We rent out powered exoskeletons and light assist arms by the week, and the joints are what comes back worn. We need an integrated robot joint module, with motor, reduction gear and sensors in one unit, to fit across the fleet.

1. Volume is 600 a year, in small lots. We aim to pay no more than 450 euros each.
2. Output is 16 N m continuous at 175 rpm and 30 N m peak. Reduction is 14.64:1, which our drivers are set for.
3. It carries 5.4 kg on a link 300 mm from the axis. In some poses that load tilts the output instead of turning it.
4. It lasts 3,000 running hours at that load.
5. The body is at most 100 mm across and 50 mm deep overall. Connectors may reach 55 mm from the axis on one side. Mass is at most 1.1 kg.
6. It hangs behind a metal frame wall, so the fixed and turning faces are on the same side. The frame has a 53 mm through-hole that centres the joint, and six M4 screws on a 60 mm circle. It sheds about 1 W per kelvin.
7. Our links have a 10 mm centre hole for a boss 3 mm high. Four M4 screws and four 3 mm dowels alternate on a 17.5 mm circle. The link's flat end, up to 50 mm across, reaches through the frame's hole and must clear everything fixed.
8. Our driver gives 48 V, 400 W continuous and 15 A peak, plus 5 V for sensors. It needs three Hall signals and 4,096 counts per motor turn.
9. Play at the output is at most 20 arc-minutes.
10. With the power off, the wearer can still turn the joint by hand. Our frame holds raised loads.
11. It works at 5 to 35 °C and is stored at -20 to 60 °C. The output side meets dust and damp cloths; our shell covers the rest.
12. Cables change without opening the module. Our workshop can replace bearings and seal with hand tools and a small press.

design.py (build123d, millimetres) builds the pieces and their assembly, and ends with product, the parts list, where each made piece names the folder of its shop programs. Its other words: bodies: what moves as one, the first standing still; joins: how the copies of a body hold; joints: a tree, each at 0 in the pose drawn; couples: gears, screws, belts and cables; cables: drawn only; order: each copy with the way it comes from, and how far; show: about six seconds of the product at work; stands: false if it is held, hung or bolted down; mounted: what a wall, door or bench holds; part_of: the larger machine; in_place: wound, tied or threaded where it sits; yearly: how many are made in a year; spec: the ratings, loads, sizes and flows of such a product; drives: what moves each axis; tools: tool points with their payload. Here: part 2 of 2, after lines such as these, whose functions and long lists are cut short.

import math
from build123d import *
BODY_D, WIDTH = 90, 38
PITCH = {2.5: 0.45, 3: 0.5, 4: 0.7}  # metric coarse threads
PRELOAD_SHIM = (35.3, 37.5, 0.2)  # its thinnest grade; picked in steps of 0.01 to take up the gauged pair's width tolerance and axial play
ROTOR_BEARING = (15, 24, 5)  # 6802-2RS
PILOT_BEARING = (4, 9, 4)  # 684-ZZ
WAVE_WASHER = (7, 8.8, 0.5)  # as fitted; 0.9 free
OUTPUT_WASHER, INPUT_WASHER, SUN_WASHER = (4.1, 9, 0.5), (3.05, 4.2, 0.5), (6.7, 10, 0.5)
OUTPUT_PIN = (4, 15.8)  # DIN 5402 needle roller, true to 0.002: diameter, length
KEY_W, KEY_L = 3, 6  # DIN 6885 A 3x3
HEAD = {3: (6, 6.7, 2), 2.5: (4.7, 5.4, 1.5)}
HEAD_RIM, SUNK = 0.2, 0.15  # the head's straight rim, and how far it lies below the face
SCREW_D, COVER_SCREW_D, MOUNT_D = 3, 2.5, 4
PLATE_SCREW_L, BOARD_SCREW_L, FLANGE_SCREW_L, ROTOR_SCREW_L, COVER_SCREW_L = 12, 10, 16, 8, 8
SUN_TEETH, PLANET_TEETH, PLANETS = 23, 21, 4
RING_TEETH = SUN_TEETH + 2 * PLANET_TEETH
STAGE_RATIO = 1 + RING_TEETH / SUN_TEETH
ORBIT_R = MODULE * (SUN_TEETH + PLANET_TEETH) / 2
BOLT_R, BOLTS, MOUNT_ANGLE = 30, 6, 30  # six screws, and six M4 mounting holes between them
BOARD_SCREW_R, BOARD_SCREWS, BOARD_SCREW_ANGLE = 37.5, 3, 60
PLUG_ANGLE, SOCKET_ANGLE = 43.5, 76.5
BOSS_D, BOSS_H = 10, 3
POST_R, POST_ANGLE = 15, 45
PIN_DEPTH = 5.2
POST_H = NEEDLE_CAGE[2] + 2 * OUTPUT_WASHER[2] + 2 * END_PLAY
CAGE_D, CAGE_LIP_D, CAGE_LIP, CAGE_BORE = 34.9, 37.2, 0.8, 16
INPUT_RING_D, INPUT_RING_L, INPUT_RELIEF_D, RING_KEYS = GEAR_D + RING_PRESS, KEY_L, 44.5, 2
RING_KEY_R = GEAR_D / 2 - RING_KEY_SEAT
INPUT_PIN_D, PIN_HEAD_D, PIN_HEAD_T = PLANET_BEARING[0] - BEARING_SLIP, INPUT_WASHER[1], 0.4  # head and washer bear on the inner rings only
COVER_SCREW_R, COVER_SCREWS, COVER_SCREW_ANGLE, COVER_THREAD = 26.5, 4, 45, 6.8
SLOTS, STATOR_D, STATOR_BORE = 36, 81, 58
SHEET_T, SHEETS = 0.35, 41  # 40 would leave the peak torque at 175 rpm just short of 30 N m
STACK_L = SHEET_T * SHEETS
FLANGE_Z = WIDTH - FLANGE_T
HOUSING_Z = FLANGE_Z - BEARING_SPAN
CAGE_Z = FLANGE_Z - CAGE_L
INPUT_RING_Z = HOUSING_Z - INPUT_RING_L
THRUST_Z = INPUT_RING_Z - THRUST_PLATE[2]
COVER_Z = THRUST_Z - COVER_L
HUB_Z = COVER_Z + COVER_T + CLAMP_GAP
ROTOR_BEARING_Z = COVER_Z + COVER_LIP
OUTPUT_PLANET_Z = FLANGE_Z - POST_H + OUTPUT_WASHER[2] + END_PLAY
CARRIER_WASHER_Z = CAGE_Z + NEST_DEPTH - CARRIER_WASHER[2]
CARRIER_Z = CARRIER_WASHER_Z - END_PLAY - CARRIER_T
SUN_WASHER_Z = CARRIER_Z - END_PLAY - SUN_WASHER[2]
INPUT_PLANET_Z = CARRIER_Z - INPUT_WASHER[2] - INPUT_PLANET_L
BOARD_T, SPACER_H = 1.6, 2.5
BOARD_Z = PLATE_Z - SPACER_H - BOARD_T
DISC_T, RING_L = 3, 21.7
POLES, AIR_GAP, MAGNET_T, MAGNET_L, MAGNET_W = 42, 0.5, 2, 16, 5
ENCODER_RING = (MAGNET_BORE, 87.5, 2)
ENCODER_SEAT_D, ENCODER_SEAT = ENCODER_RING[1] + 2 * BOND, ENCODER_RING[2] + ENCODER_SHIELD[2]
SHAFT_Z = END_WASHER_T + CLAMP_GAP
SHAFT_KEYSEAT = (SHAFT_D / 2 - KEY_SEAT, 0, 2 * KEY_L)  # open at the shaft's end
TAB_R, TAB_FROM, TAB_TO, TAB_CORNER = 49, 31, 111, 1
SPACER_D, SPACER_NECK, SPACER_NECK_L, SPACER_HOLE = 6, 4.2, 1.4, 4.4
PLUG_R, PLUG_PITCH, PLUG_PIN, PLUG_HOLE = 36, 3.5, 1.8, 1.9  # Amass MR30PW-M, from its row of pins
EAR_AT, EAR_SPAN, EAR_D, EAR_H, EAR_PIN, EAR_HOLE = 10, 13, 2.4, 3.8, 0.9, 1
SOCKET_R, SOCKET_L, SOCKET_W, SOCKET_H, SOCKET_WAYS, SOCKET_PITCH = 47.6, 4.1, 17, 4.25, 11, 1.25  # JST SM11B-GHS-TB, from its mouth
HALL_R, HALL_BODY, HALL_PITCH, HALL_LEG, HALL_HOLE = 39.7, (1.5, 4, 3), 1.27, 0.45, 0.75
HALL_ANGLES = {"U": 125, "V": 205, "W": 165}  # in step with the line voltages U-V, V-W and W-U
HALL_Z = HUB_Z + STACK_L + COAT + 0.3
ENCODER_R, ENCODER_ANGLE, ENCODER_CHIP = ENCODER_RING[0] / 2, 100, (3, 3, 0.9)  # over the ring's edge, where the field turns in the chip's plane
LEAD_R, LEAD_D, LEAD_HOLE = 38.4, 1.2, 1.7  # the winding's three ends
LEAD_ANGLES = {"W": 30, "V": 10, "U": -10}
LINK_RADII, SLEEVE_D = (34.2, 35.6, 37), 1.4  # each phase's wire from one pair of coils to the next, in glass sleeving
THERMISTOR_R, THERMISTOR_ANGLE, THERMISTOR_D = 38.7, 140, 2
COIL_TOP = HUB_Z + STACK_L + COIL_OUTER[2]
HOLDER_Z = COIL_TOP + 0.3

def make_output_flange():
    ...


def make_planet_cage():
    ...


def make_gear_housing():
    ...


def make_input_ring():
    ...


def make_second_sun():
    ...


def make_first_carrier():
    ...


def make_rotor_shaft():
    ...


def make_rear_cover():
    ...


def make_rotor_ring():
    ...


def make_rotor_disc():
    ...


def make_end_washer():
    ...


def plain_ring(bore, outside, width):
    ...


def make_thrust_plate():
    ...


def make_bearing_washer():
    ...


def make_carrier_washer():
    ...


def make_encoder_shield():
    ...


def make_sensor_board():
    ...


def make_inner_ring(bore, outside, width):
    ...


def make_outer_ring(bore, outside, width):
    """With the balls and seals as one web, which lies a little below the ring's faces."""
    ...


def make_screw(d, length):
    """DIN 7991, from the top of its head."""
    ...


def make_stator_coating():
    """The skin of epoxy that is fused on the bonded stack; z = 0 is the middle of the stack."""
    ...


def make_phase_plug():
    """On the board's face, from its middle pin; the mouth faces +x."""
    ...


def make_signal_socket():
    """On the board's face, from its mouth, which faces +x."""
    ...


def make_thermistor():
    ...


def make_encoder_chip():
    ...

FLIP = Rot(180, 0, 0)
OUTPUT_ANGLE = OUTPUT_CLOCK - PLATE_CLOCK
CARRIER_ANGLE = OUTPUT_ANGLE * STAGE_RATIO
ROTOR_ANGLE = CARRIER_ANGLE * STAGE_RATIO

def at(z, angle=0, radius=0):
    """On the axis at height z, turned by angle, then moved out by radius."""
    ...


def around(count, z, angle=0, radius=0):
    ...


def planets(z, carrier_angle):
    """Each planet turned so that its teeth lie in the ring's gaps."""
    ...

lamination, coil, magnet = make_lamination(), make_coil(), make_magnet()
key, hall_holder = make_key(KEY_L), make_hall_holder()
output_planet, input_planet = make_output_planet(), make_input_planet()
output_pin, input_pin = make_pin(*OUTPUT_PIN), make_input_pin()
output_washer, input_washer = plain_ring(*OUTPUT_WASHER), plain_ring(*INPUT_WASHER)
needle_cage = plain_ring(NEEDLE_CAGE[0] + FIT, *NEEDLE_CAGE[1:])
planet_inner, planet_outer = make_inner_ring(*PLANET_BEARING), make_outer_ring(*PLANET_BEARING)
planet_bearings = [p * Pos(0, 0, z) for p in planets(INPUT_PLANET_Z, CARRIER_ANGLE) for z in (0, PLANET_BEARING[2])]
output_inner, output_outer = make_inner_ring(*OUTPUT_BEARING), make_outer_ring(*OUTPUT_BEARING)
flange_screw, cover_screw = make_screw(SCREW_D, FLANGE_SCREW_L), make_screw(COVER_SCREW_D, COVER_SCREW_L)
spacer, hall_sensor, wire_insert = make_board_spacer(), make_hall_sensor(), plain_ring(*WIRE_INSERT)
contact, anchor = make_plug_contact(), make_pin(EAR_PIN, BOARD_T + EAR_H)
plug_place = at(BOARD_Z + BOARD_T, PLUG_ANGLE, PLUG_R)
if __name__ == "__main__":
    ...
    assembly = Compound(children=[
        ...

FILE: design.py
        *[at(HUB_Z + k * SHEET_T) * lamination for k in range(SHEETS)],  # Lamination
        at(HUB_Z + STACK_L / 2) * make_stator_coating(),  # Stator coating-1
        *[p * coil for p in around(SLOTS, HUB_Z + STACK_L / 2)],  # Coil
        at(HOUSING_Z) * make_gear_housing(),  # Gear housing-1
        at(INPUT_RING_Z) * make_input_ring(),  # Input ring-1
        *[p * key for p in around(RING_KEYS, INPUT_RING_Z + INPUT_RING_L / 2, 0, RING_KEY_R)],  # Key
        *[at(z) * output_outer for z in (FLANGE_Z, HOUSING_Z)],  # Output bearing outer ring
        *[at(z) * output_inner for z in (FLANGE_Z, HOUSING_Z)],  # Output bearing inner ring
        at(THRUST_Z) * make_thrust_plate(),  # Thrust plate-1
        at(COVER_Z) * make_rear_cover(),  # Rear cover-1
        *[p * FLIP * cover_screw for p in around(COVER_SCREWS, COVER_Z + SUNK, COVER_SCREW_ANGLE, COVER_SCREW_R)],  # Cover screw
        at(ROTOR_BEARING_Z) * make_outer_ring(*ROTOR_BEARING),  # Rotor bearing outer ring-1
        at(ROTOR_BEARING_Z) * make_inner_ring(*ROTOR_BEARING),  # Rotor bearing inner ring-1
        at(BOARD_Z) * make_sensor_board(),  # Sensor board-1
        *[p * spacer for p in around(BOARD_SCREWS, BOARD_Z + BOARD_T, BOARD_SCREW_ANGLE, BOARD_SCREW_R)],  # Board spacer
        plug_place * make_phase_plug(),  # Phase plug-1
        *[plug_place * Pos(0, k * PLUG_PITCH, 0) * contact for k in (-1, 0, 1)],  # Plug contact
        *[plug_place * Pos(EAR_AT, k * EAR_SPAN / 2, -BOARD_T) * anchor for k in (-1, 1)],  # Plug anchor
        at(BOARD_Z + BOARD_T, SOCKET_ANGLE, SOCKET_R) * make_signal_socket(),  # Signal socket-1
        *[at(HALL_Z, angle, HALL_R) * hall_sensor for angle in HALL_ANGLES.values()],  # Hall sensor
        *[at(HOLDER_Z, angle, HALL_R) * hall_holder for angle in HALL_ANGLES.values()],  # Hall holder
        at(BOARD_Z, ENCODER_ANGLE, ENCODER_R) * make_encoder_chip(),  # Encoder chip-1
        at(COIL_TOP, THERMISTOR_ANGLE, THERMISTOR_R) * make_thermistor(),  # Thermistor-1
        at(FLANGE_Z, OUTPUT_ANGLE) * make_output_flange(),  # Output flange-1
        at(CAGE_Z, OUTPUT_ANGLE) * make_planet_cage(),  # Planet cage-1
        at(CAGE_Z + CAGE_LIP) * plain_ring(*PRELOAD_SHIM),  # Preload shim-1
        *[p * flange_screw for p in around(PLANETS, WIDTH - SUNK, OUTPUT_ANGLE + POST_ANGLE, POST_R)],  # Flange screw
        *[p * output_pin for p in around(PLANETS, FLANGE_Z + PIN_DEPTH - OUTPUT_PIN[1], OUTPUT_ANGLE, ORBIT_R)],  # Output pin
        *[p * output_washer for p in around(PLANETS, FLANGE_Z - OUTPUT_WASHER[2], OUTPUT_ANGLE, ORBIT_R)],  # Output washer
        *[p * output_washer for p in around(PLANETS, FLANGE_Z - POST_H, OUTPUT_ANGLE, ORBIT_R)],  # Output washer
        *[p * output_planet for p in planets(OUTPUT_PLANET_Z, OUTPUT_ANGLE)],  # Output planet
        *[p * needle_cage for p in planets(OUTPUT_PLANET_Z, OUTPUT_ANGLE)],  # Needle cage
        at(FLANGE_Z + PILOT_BEARING[2]) * plain_ring(*WAVE_WASHER),  # Wave washer-1
        at(FLANGE_Z) * make_outer_ring(*PILOT_BEARING),  # Pilot bearing outer ring-1
        at(FLANGE_Z) * make_inner_ring(*PILOT_BEARING),  # Pilot bearing inner ring-1
        at(CARRIER_WASHER_Z) * make_carrier_washer(),  # Carrier washer-1
        at(CARRIER_Z, CARRIER_ANGLE) * make_first_carrier(),  # First carrier-1
        at(CARRIER_Z, CARRIER_ANGLE) * make_second_sun(),  # Second sun-1
        *[p * input_pin for p in around(PLANETS, INPUT_PLANET_Z - PIN_HEAD_T, CARRIER_ANGLE, ORBIT_R)],  # Input pin
        *[p * input_washer for p in around(PLANETS, CARRIER_Z - INPUT_WASHER[2], CARRIER_ANGLE, ORBIT_R)],  # Input washer
        *[p * input_planet for p in planets(INPUT_PLANET_Z, CARRIER_ANGLE)],  # Input planet
        *[p * planet_outer for p in planet_bearings],  # Planet bearing outer ring
        *[p * planet_inner for p in planet_bearings],  # Planet bearing inner ring
        at(SUN_WASHER_Z) * plain_ring(*SUN_WASHER),  # Sun washer-1
        at(SHAFT_Z, ROTOR_ANGLE) * make_rotor_shaft(),  # Rotor shaft-1
        at(SHAFT_Z + KEY_L / 2, ROTOR_ANGLE, SHAFT_KEYSEAT[0]) * key,  # Key-3
        at(THRUST_Z) * make_bearing_washer(),  # Bearing washer-1
        at(0, ROTOR_ANGLE) * make_rotor_disc(),  # Rotor disc-1
        at(0) * make_end_washer(),  # End washer-1
        at(SUNK) * FLIP * make_screw(SCREW_D, ROTOR_SCREW_L),  # Rotor screw-1
        at(DISC_T) * make_rotor_ring(),  # Rotor ring-1
        *[p * magnet for p in around(POLES, HUB_Z, ROTOR_ANGLE)],  # Magnet
        at(DISC_T + RING_L - ENCODER_SEAT) * make_encoder_shield(),  # Encoder shield-1
        at(DISC_T + RING_L - ENCODER_RING[2]) * plain_ring(*ENCODER_RING),  # Encoder ring-1
    ])


def copies(name, last, first=1):
    return [f"{name}-{k}" for k in range(first, last + 1)]


def point(place):
    return list(place.position)


def screw(d, length, finish="blackened steel"):
    thread = {"male": True, "d": d, "pitch": PITCH[d], "from": [0, 0, (d - HEAD[d][0]) / 2 - HEAD_RIM], "to": [0, 0, -length]}
    return {"bought": f"DIN 7991 M{d}x{length} countersunk socket screw 10.9", "material": "steel", "finish": finish, "threads": [thread]}


def hinge(name, on, place):
    return {"name": name, "type": "hinge", "on": on, "moves": name, "at": point(place), "axis": FRONT}


def put(what, way, travel):
    return {"put": what if isinstance(what, list) else [what], "from": way, "travel": travel}


def outward(angle):
    return list((at(0, angle, 1).position - at(0).position))


def lead(angle):
    """A phase's end, from its first coil into the board."""
    return {"d": LEAD_D, "finish": "copper", "through": [["frame", point(at(z, angle, LEAD_R)), FRONT] for z in (COIL_TOP, BOARD_Z + BOARD_T)]}


def link(radius, start, end):
    """The sleeved winding wire on its way over the end turns, from one coil to another."""
    angles = range(start, end + 1, TOOTH_STEP)
    return {"d": SLEEVE_D, "finish": "white plastic",
            "through": [["frame", point(at(COIL_TOP + SLEEVE_D / 2 * (start < a < end), a, radius)), outward(a + 90)] for a in angles]}


# From the U lead on, the coils run U u v V W w u U V v w W three times: each phase has a pair every 60 degrees, all in series, and the three phases meet in a star.
TOOTH_STEP, PAIR_STEP = 360 // SLOTS, 6 * 360 // SLOTS
FIRST_COILS, LAST_COIL = list(LEAD_ANGLES.values()), 360 - PAIR_STEP + TOOTH_STEP
PAYLOAD_KG, LINK_L = 5.4, 300  # the rated torque, as a load on the host's link
LINK_END = point(at(WIDTH, OUTPUT_ANGLE, LINK_L))
FRONT, REAR = [0, -1, 0], [0, 1, 0]
EACH = range(1, PLANETS + 1)
PLUG, PLUG_PINS = "connector Amass MR30PW-M, 3 poles, 15 A", copies("Plug contact", 3) + copies("Plug anchor", 2)
THIN_BEARING, SMALL_BEARING = "ball bearing 6707-2RS C3 35x44x5", "ball bearing 618/3 open 3x7x2"
HALLS = len(HALL_ANGLES)
ALUMINIUM, GEAR_STEEL, ALLOY_STEEL = "aluminium 6061-T6", "case-hardening steel 16MnCr5", "alloy steel 42CrMo4"

product = {
    "name": "Integrated robot joint module, 90 mm, 14.64:1",
    "yearly": 600,
    "part_of": "exoskeleton or robot arm",
    "stands": False,
    "mounted": ["Front plate-1"],
    "pieces": {
        "Front plate": {"folder": "front_plate", "material": ALUMINIUM, "finish": "anodised aluminium"},
        "Output flange": {"folder": "output_flange", "material": ALLOY_STEEL, "finish": "nickel"},
        "Planet cage": {"folder": "planet_cage", "material": ALLOY_STEEL, "finish": "steel"},
        "Gear housing": {"folder": "gear_housing", "material": ALLOY_STEEL, "finish": "steel"},
        "Input ring": {"folder": "input_ring", "material": ALLOY_STEEL, "finish": "steel"},
        "Output planet": {"folder": "output_planet", "material": GEAR_STEEL, "finish": "steel"},
        "Input planet": {"folder": "input_planet", "material": GEAR_STEEL, "finish": "steel"},
        "Input pin": {"folder": "input_pin", "material": ALLOY_STEEL, "finish": "steel"},
        "Second sun": {"folder": "second_sun", "material": GEAR_STEEL, "finish": "steel"},
        "First carrier": {"folder": "first_carrier", "material": ALLOY_STEEL, "finish": "steel"},
        "Rotor shaft": {"folder": "rotor_shaft", "material": GEAR_STEEL, "finish": "steel"},
        "Stator hub": {"folder": "stator_hub", "material": ALUMINIUM, "finish": "aluminium"},
        "Rear cover": {"folder": "rear_cover", "material": ALUMINIUM, "finish": "aluminium"},
        "Lamination": {"folder": "lamination", "material": "electrical steel M270-35A", "finish": "steel"},
        "Rotor ring": {"folder": "rotor_ring", "material": "mild steel S235", "finish": "nickel"},
        "Rotor disc": {"folder": "rotor_disc", "material": ALUMINIUM, "finish": "anodised aluminium"},
        "End washer": {"folder": "end_washer", "material": ALLOY_STEEL, "finish": "blackened steel"},
        "Thrust plate": {"folder": "thrust_plate", "material": "spring steel", "finish": "steel"},
        "Bearing washer": {"folder": "bearing_washer", "material": "spring steel", "finish": "steel"},
        "Carrier washer": {"folder": "carrier_washer", "material": "phosphor bronze", "finish": "bronze"},
        "Sensor board": {"folder": "sensor_board", "material": "FR4", "finish": "#0f8a35 plastic"},
        "Encoder shield": {"folder": "encoder_shield", "material": "steel DC01", "finish": "zinc steel"},
        "Hall holder": {"folder": "hall_holder", "material": "PA12", "finish": "black plastic"},
        "Stator coating": {"bought": "epoxy resin coating powder for slot insulation, class F", "material": "epoxy resin", "finish": "#6aa56a plastic", "grams": 4},
        "Coil": {"bought": "enamelled copper winding wire 7 x 0.4 mm, class H, 7 turns, 15 A peak", "material": "copper", "finish": "copper", "grams": 2.3},
        "Magnet": {"bought": "arc magnet NdFeB N42SH 5x2x16, nickel plated", "material": "steel", "finish": "nickel", "grams": 1.2},
        "Encoder ring": {"bought": "bonded NdFeB ring magnet 82x87.5x2, Br 0.68 T, magnetised axially, 16 pole pairs", "finish": "dark brown plastic", "grams": 8.8},
        "Output bearing outer ring": {"bought": THIN_BEARING, "material": "steel", "finish": "steel", "grams": 9},
        "Output bearing inner ring": {"bought": THIN_BEARING, "material": "steel", "finish": "steel", "grams": 6},
        "Preload shim": {"bought": "precision shim washer 35.3x37.5, graded 0.2 to 0.6", "material": "steel", "finish": "steel"},
        "Planet bearing outer ring": {"bought": SMALL_BEARING, "material": "steel", "finish": "steel", "grams": 0.22},
        "Planet bearing inner ring": {"bought": SMALL_BEARING, "material": "steel", "finish": "steel", "grams": 0.1},
        "Rotor bearing outer ring": {"bought": "BEARING 6802"},
        "Rotor bearing inner ring": {"bought": "BEARING 6802"},
        "Pilot bearing outer ring": {"bought": "BEARING 684"},
        "Pilot bearing inner ring": {"bought": "BEARING 684"},
        "Wave washer": {"bought": "wave washer 7x8.8, 0.9 free, for bearing preload", "material": "spring steel", "finish": "blackened steel", "grams": 0.03},
        "Shaft seal": {"bought": "radial shaft seal 38x44x3 NBR", "material": "rubber NBR", "finish": "black rubber", "grams": 1.5},
        "Needle cage": {"bought": "needle roller bearing cage K4x7x7", "material": "steel", "finish": "steel", "grams": 0.6},
        "Output washer": {"bought": "brass thrust washer 4x9x0.5", "material": "brass", "finish": "brass"},
        "Input washer": {"bought": "bearing spacer washer 3x4.2x0.5", "material": "steel", "finish": "steel"},
        "Sun washer": {"bought": "brass thrust washer 6.7x10x0.5", "material": "brass", "finish": "brass"},
        "Output pin": {"bought": "needle roller DIN 5402 4x15.8 G2, hardened and ground", "material": "bearing steel 100Cr6", "finish": "steel"},
        "Hub dowel": {"bought": "ISO2338 3x8"},
        "Stator pin": {"bought": "ISO2338 3x12"},
        "Key": {"bought": "parallel key DIN 6885 A 3x3x6", "material": "steel C45", "finish": "steel"},
        "Wire insert": {"bought": "wire thread insert M4, 1.5 d, stainless steel", "material": "steel", "finish": "steel", "grams": 0.2},
        "Plate screw": screw(SCREW_D, PLATE_SCREW_L),
        "Board screw": screw(SCREW_D, BOARD_SCREW_L),
        "Flange screw": screw(SCREW_D, FLANGE_SCREW_L, "nickel"),
        "Rotor screw": screw(SCREW_D, ROTOR_SCREW_L),
        "Cover screw": screw(COVER_SCREW_D, COVER_SCREW_L),
        "Board spacer": {"bought": "solder-on threaded spacer M3x2.5, tinned steel", "material": "steel", "finish": "steel", "grams": 0.6,
                         "threads": [{"male": False, "d": SCREW_D, "pitch": PITCH[SCREW_D], "from": [0, 0, SPACER_H], "to": [0, 0, -SPACER_NECK_L]}]},
        "Phase plug": {"bought": PLUG, "material": "PA6", "finish": "#e3c93c plastic", "grams": 0.4},
        "Plug contact": {"bought": PLUG, "material": "brass", "finish": "gold", "grams": 0.35},
        "Plug anchor": {"bought": PLUG, "material": "brass", "finish": "nickel", "grams": 0.03},
        "Signal socket": {"bought": "connector JST SM11B-GHS-TB, 11 ways, 1 A", "finish": "#dcd5bd plastic", "grams": 0.4},
        "Hall sensor": {"bought": "Hall latch sensor SS41F, TO-92S, 5 V", "finish": "black plastic", "grams": 0.1},
        "Encoder chip": {"bought": "magnetic encoder chip MA732, QFN-16, 3.3 V, 370 Hz filter", "finish": "black plastic", "grams": 0.03},
        "Thermistor": {"bought": "NTC thermistor 10k, leaded bead", "finish": "black plastic", "grams": 0.05},
    },
    # Needle cages, balls and loose washers turn at speeds of their own, and are listed with a neighbour
    "bodies": {
        "frame": ["Front plate-1"],
        "output": ["Output flange-1", "Planet cage-1", "Preload shim-1", "Wave washer-1", "Pilot bearing outer ring-1", "Carrier washer-1", *copies("Flange screw", PLANETS),
                   *copies("Output pin", PLANETS), *copies("Output washer", 2 * PLANETS), *copies("Output bearing inner ring", 2)],
        "carrier": ["First carrier-1", "Second sun-1", *copies("Input pin", PLANETS), *copies("Input washer", PLANETS),
                    *copies("Planet bearing inner ring", 2 * PLANETS)],
        "rotor": ["Rotor shaft-1", "Key-3", "Bearing washer-1", "Rotor disc-1", "End washer-1", "Rotor screw-1", "Rotor ring-1", "Encoder ring-1",
                  "Encoder shield-1", "Sun washer-1", "Rotor bearing inner ring-1", "Pilot bearing inner ring-1", *copies("Magnet", POLES)],
        **{f"output planet {k}": [f"Output planet-{k}", f"Needle cage-{k}"] for k in EACH},
        **{f"input planet {k}": [f"Input planet-{k}", *copies("Planet bearing outer ring", 2 * k, 2 * k - 1)] for k in EACH},
    },
    "joins": [
        ["Shaft seal-1", "Front plate-1", "press"],
        *[[insert, "Front plate-1", "press"] for insert in copies("Wire insert", BOLTS)],
        ["Hub dowel-1", "Stator hub-1", "press"],
        *[[sheet, "Stator hub-1", "glue"] for sheet in copies("Lamination", SHEETS)],
        ["Stator coating-1", "Lamination-1", "glue"],
        *[[turns, "Stator coating-1", "tie"] for turns in copies("Coil", SLOTS)],
        ["Input ring-1", "Stator hub-1", "press"],
        ["Output bearing inner ring-1", "Output flange-1", "press"],
        ["Output bearing inner ring-2", "Planet cage-1", "press"],
        ["Rotor bearing outer ring-1", "Rear cover-1", "press"],
        ["Pilot bearing inner ring-1", "Rotor shaft-1", "press"],
        *[[pin, "Output flange-1", "press"] for pin in copies("Output pin", PLANETS)],
        *[[pin, "First carrier-1", "press"] for pin in copies("Input pin", PLANETS)],
        *[[ring, f"Input planet-{k}", "press"] for k in EACH for ring in copies("Planet bearing outer ring", 2 * k, 2 * k - 1)],
        ["Second sun-1", "First carrier-1", "press"],
        ["Rotor ring-1", "Rotor disc-1", "press"],
        ["Encoder shield-1", "Rotor ring-1", "glue"],
        ["Encoder ring-1", "Encoder shield-1", "glue"],
        *[[pole, "Rotor ring-1", "glue"] for pole in copies("Magnet", POLES)],
        *[[part, "Sensor board-1", "solder"] for part in (*PLUG_PINS, "Signal socket-1", "Encoder chip-1", "Thermistor-1",
                                                          *copies("Hall sensor", HALLS), *copies("Board spacer", BOARD_SCREWS))],
        *[[holder, "Sensor board-1", "glue"] for holder in copies("Hall holder", HALLS)],
        *[[sensor, holder, "glue"] for sensor, holder in zip(copies("Hall sensor", HALLS), copies("Hall holder", HALLS))],
    ],
    "joints": [
        hinge("output", "frame", at(FLANGE_Z)),
        hinge("carrier", "frame", at(CARRIER_Z)),
        hinge("rotor", "frame", at(ROTOR_BEARING_Z)),
        *[hinge(f"output planet {k}", "output", place) for k, place in zip(EACH, planets(OUTPUT_PLANET_Z, OUTPUT_ANGLE))],
        *[hinge(f"input planet {k}", "carrier", place) for k, place in zip(EACH, planets(INPUT_PLANET_Z, CARRIER_ANGLE))],
    ],
    "couples": [
        *[{"follows": f"output planet {k}", "drive": "output", "ratio": -RING_TEETH / PLANET_TEETH, "between": [f"Output planet-{k}", "Gear housing-1"]} for k in EACH],
        {"follows": "carrier", "drive": "output", "ratio": STAGE_RATIO, "between": ["Second sun-1", "Output planet-1"]},
        *[{"follows": f"input planet {k}", "drive": "carrier", "ratio": -RING_TEETH / PLANET_TEETH, "between": [f"Input planet-{k}", "Input ring-1"]} for k in EACH],
        {"follows": "rotor", "drive": "carrier", "ratio": STAGE_RATIO, "between": ["Rotor shaft-1", "Input planet-1"]},
    ],
    # 0.154 N m/A x 14.64 x 0.94 for the two stages gives 2.12 N m/A; seal and bearings drag 0.3 N m, and the iron 1 N m more at 175 rpm.
    # So 16 N m takes 7.7 A at a crawl and 8.2 A at 175 rpm and 48 V, and 15 A gives 31.5 N m from rest and 30.5 N m at 175 rpm.
    # The rated point makes 57 W of heat: it is continuous on a metal frame that sheds 1 W/K, and the driver derates by the thermistor at 120 C.
    "drives": [{"joint": "output", "by": ["Coil-1", "Magnet-1"], "rated": 16, "peak": 30, "speed": 1050, "brake": False}],
    "tools": [{"on": "Output flange-1", "at": LINK_END, "payload_kg": PAYLOAD_KG}],
    # Motor rail: 24 to 48 V from the host's servo driver, 8.2 A rated and 15 A peak, through the phase plug, the board's three pours and the leads below.
    # Sensor rail: 5 V, 60 mA from that driver, through the signal socket, for the Hall sensors; a regulator on the board gives the encoder 3.3 V, 15 mA.
    # Hall U, V, W, encoder A, B and PWM, and the thermistor go from their pads to the signal socket. There is no brake or fan.
    # A and B give 4096 counts a rotor turn, and PWM the angle within one of the ring's 16 pole pairs. As the motor has 21, that angle at any
    # Hall edge tells where the rotor stands in its turn, and takes the place of an index. Its zero is written on an edge of Hall U in the built unit.
    # The host fuses the driver, cuts it with its stop button, and guards the bare rotor.
    "cables": [
        *[lead(angle) for angle in FIRST_COILS],
        *[link(radius, pair + TOOTH_STEP, pair + PAIR_STEP) for radius, first in zip(LINK_RADII, FIRST_COILS) for pair in range(first, first + 360 - PAIR_STEP, PAIR_STEP)],
        *[link(LEAD_R, one + LAST_COIL, other + LAST_COIL) for other, one in zip(FIRST_COILS, FIRST_COILS[1:])],
    ],
    "order": [
        {"group": "wound stack", "steps": [
            *[put(sheet, FRONT, 5) for sheet in copies("Lamination", SHEETS)],
            {"put": ["Stator coating-1"], "in_place": "poured"},
            *[{"put": [turns], "in_place": "wound"} for turns in copies("Coil", SLOTS)]]},
        {"group": "flange", "steps": [
            {"put": ["Output flange-1"]},
            put("Wave washer-1", REAR, 8),
            put(copies("Output pin", PLANETS), REAR, 10),
            put(["Output bearing outer ring-1", "Output bearing inner ring-1"], REAR, 20)]},
        {"group": "cage", "steps": [
            {"put": ["Planet cage-1"]},
            put("Preload shim-1", FRONT, 18),
            put(["Output bearing outer ring-2", "Output bearing inner ring-2"], FRONT, 18)]},
        {"group": "gear cartridge", "steps": [
            {"put": ["Gear housing-1"]},
            put("@flange", FRONT, 20),
            put(copies("Output washer", PLANETS), REAR, 18),
            put(copies("Output planet", PLANETS), REAR, 18),
            put(copies("Needle cage", PLANETS), REAR, 18),
            put(copies("Output washer", 2 * PLANETS, PLANETS + 1), REAR, 10),
            put("@cage", REAR, 18),
            put(copies("Flange screw", PLANETS), FRONT, 22)]},
        {"group": "keyed ring", "steps": [
            {"put": ["Input ring-1"]},
            put("Key-1", outward(0), 5),
            put("Key-2", outward(180), 5)]},
        *[{"group": f"pinned planet {k}", "steps": [
            {"put": [f"Input planet-{k}"]},
            put([f"Planet bearing outer ring-{2 * k - 1}", f"Planet bearing inner ring-{2 * k - 1}"], REAR, 5),
            put([f"Planet bearing outer ring-{2 * k}", f"Planet bearing inner ring-{2 * k}"], FRONT, 5),
            put(f"Input pin-{k}", REAR, 10),
            put(f"Input washer-{k}", FRONT, 6)]} for k in EACH],
        {"group": "shaft", "steps": [
            {"put": ["Rotor shaft-1"]},
            put("Sun washer-1", FRONT, 22)]},
        {"group": "first stage", "steps": [
            {"put": ["First carrier-1"]},
            put("Second sun-1", FRONT, 6),
            *[put(f"@pinned planet {k}", REAR, 6) for k in EACH],
            put("@shaft", REAR, 25),
            put(["Pilot bearing outer ring-1", "Pilot bearing inner ring-1"], FRONT, 8)]},
        {"group": "cover", "steps": [
            {"put": ["Rear cover-1"]},
            put(["Rotor bearing outer ring-1", "Rotor bearing inner ring-1"], FRONT, 8)]},
        {"group": "plate", "steps": [
            {"put": ["Front plate-1"]},
            put(copies("Wire insert", BOLTS), FRONT, 8)]},
        {"group": "board", "steps": [
            {"put": ["Sensor board-1"]},
            put(["Phase plug-1", *PLUG_PINS], FRONT, 8),
            put(["Signal socket-1", *copies("Board spacer", BOARD_SCREWS)], FRONT, 8),
            put(["Encoder chip-1", "Thermistor-1", *copies("Hall holder", HALLS)], REAR, 8),
            put(copies("Hall sensor", HALLS), REAR, 8)]},
        {"group": "rotor bell", "steps": [
            {"put": ["Rotor disc-1"]},
            put("Rotor ring-1", FRONT, 10),
            put(copies("Magnet", POLES), FRONT, 25),
            put("Encoder shield-1", FRONT, 5),
            put("Encoder ring-1", FRONT, 5)]},
        {"put": ["Stator hub-1"]},
        put("Hub dowel-1", FRONT, 6),
        put("@wound stack", REAR, 20),
        put("Stator pin-1", REAR, 16),
        # The winding's three leads are soldered while the board lies open on the hub's pads.
        put("@board", FRONT, 25),
        put("@gear cartridge", FRONT, 20),
        put("@plate", FRONT, 15),
        put(copies("Plate screw", BOLTS), FRONT, 18),
        put(copies("Board screw", BOARD_SCREWS), FRONT, 18),
        put("Shaft seal-1", FRONT, 8),
        put("@keyed ring", REAR, 15),
        put("Carrier washer-1", REAR, 18),
        put("@first stage", REAR, 35),
        put(["Thrust plate-1", "Bearing washer-1"], REAR, 10),
        put("@cover", REAR, 10),
        put(copies("Cover screw", COVER_SCREWS), REAR, 12),
        # The balanced bell slides on the guide bar before its magnets meet the stack, and goes down on three jacking screws; the key follows in plain view.
        put("@rotor bell", REAR, 28),
        put("Key-3", REAR, 10),
        put("End washer-1", REAR, 5),
        put("Rotor screw-1", REAR, 12),
    ],
    "show": [{"move": {"output": 90}, "seconds": 1.5}, {"move": {"output": -45}, "seconds": 1.5}, {"move": {"output": 360}, "seconds": 3}],
    "spec": {"size": [BODY_D, WIDTH + BOSS_H, BODY_D / 2 + TAB_R], "grams": 960, "volts": 48, "watts": 400,
             "mates": [["Front plate-1", "PCD 60"], ["Output flange-1", "PCD 17.5"]],
             "loads": [{"joint": "output", "newton_metres": 30},
                       {"on": "Output flange-1", "newtons": 9.81 * PAYLOAD_KG, "way": REAR, "at": LINK_END}]},
}
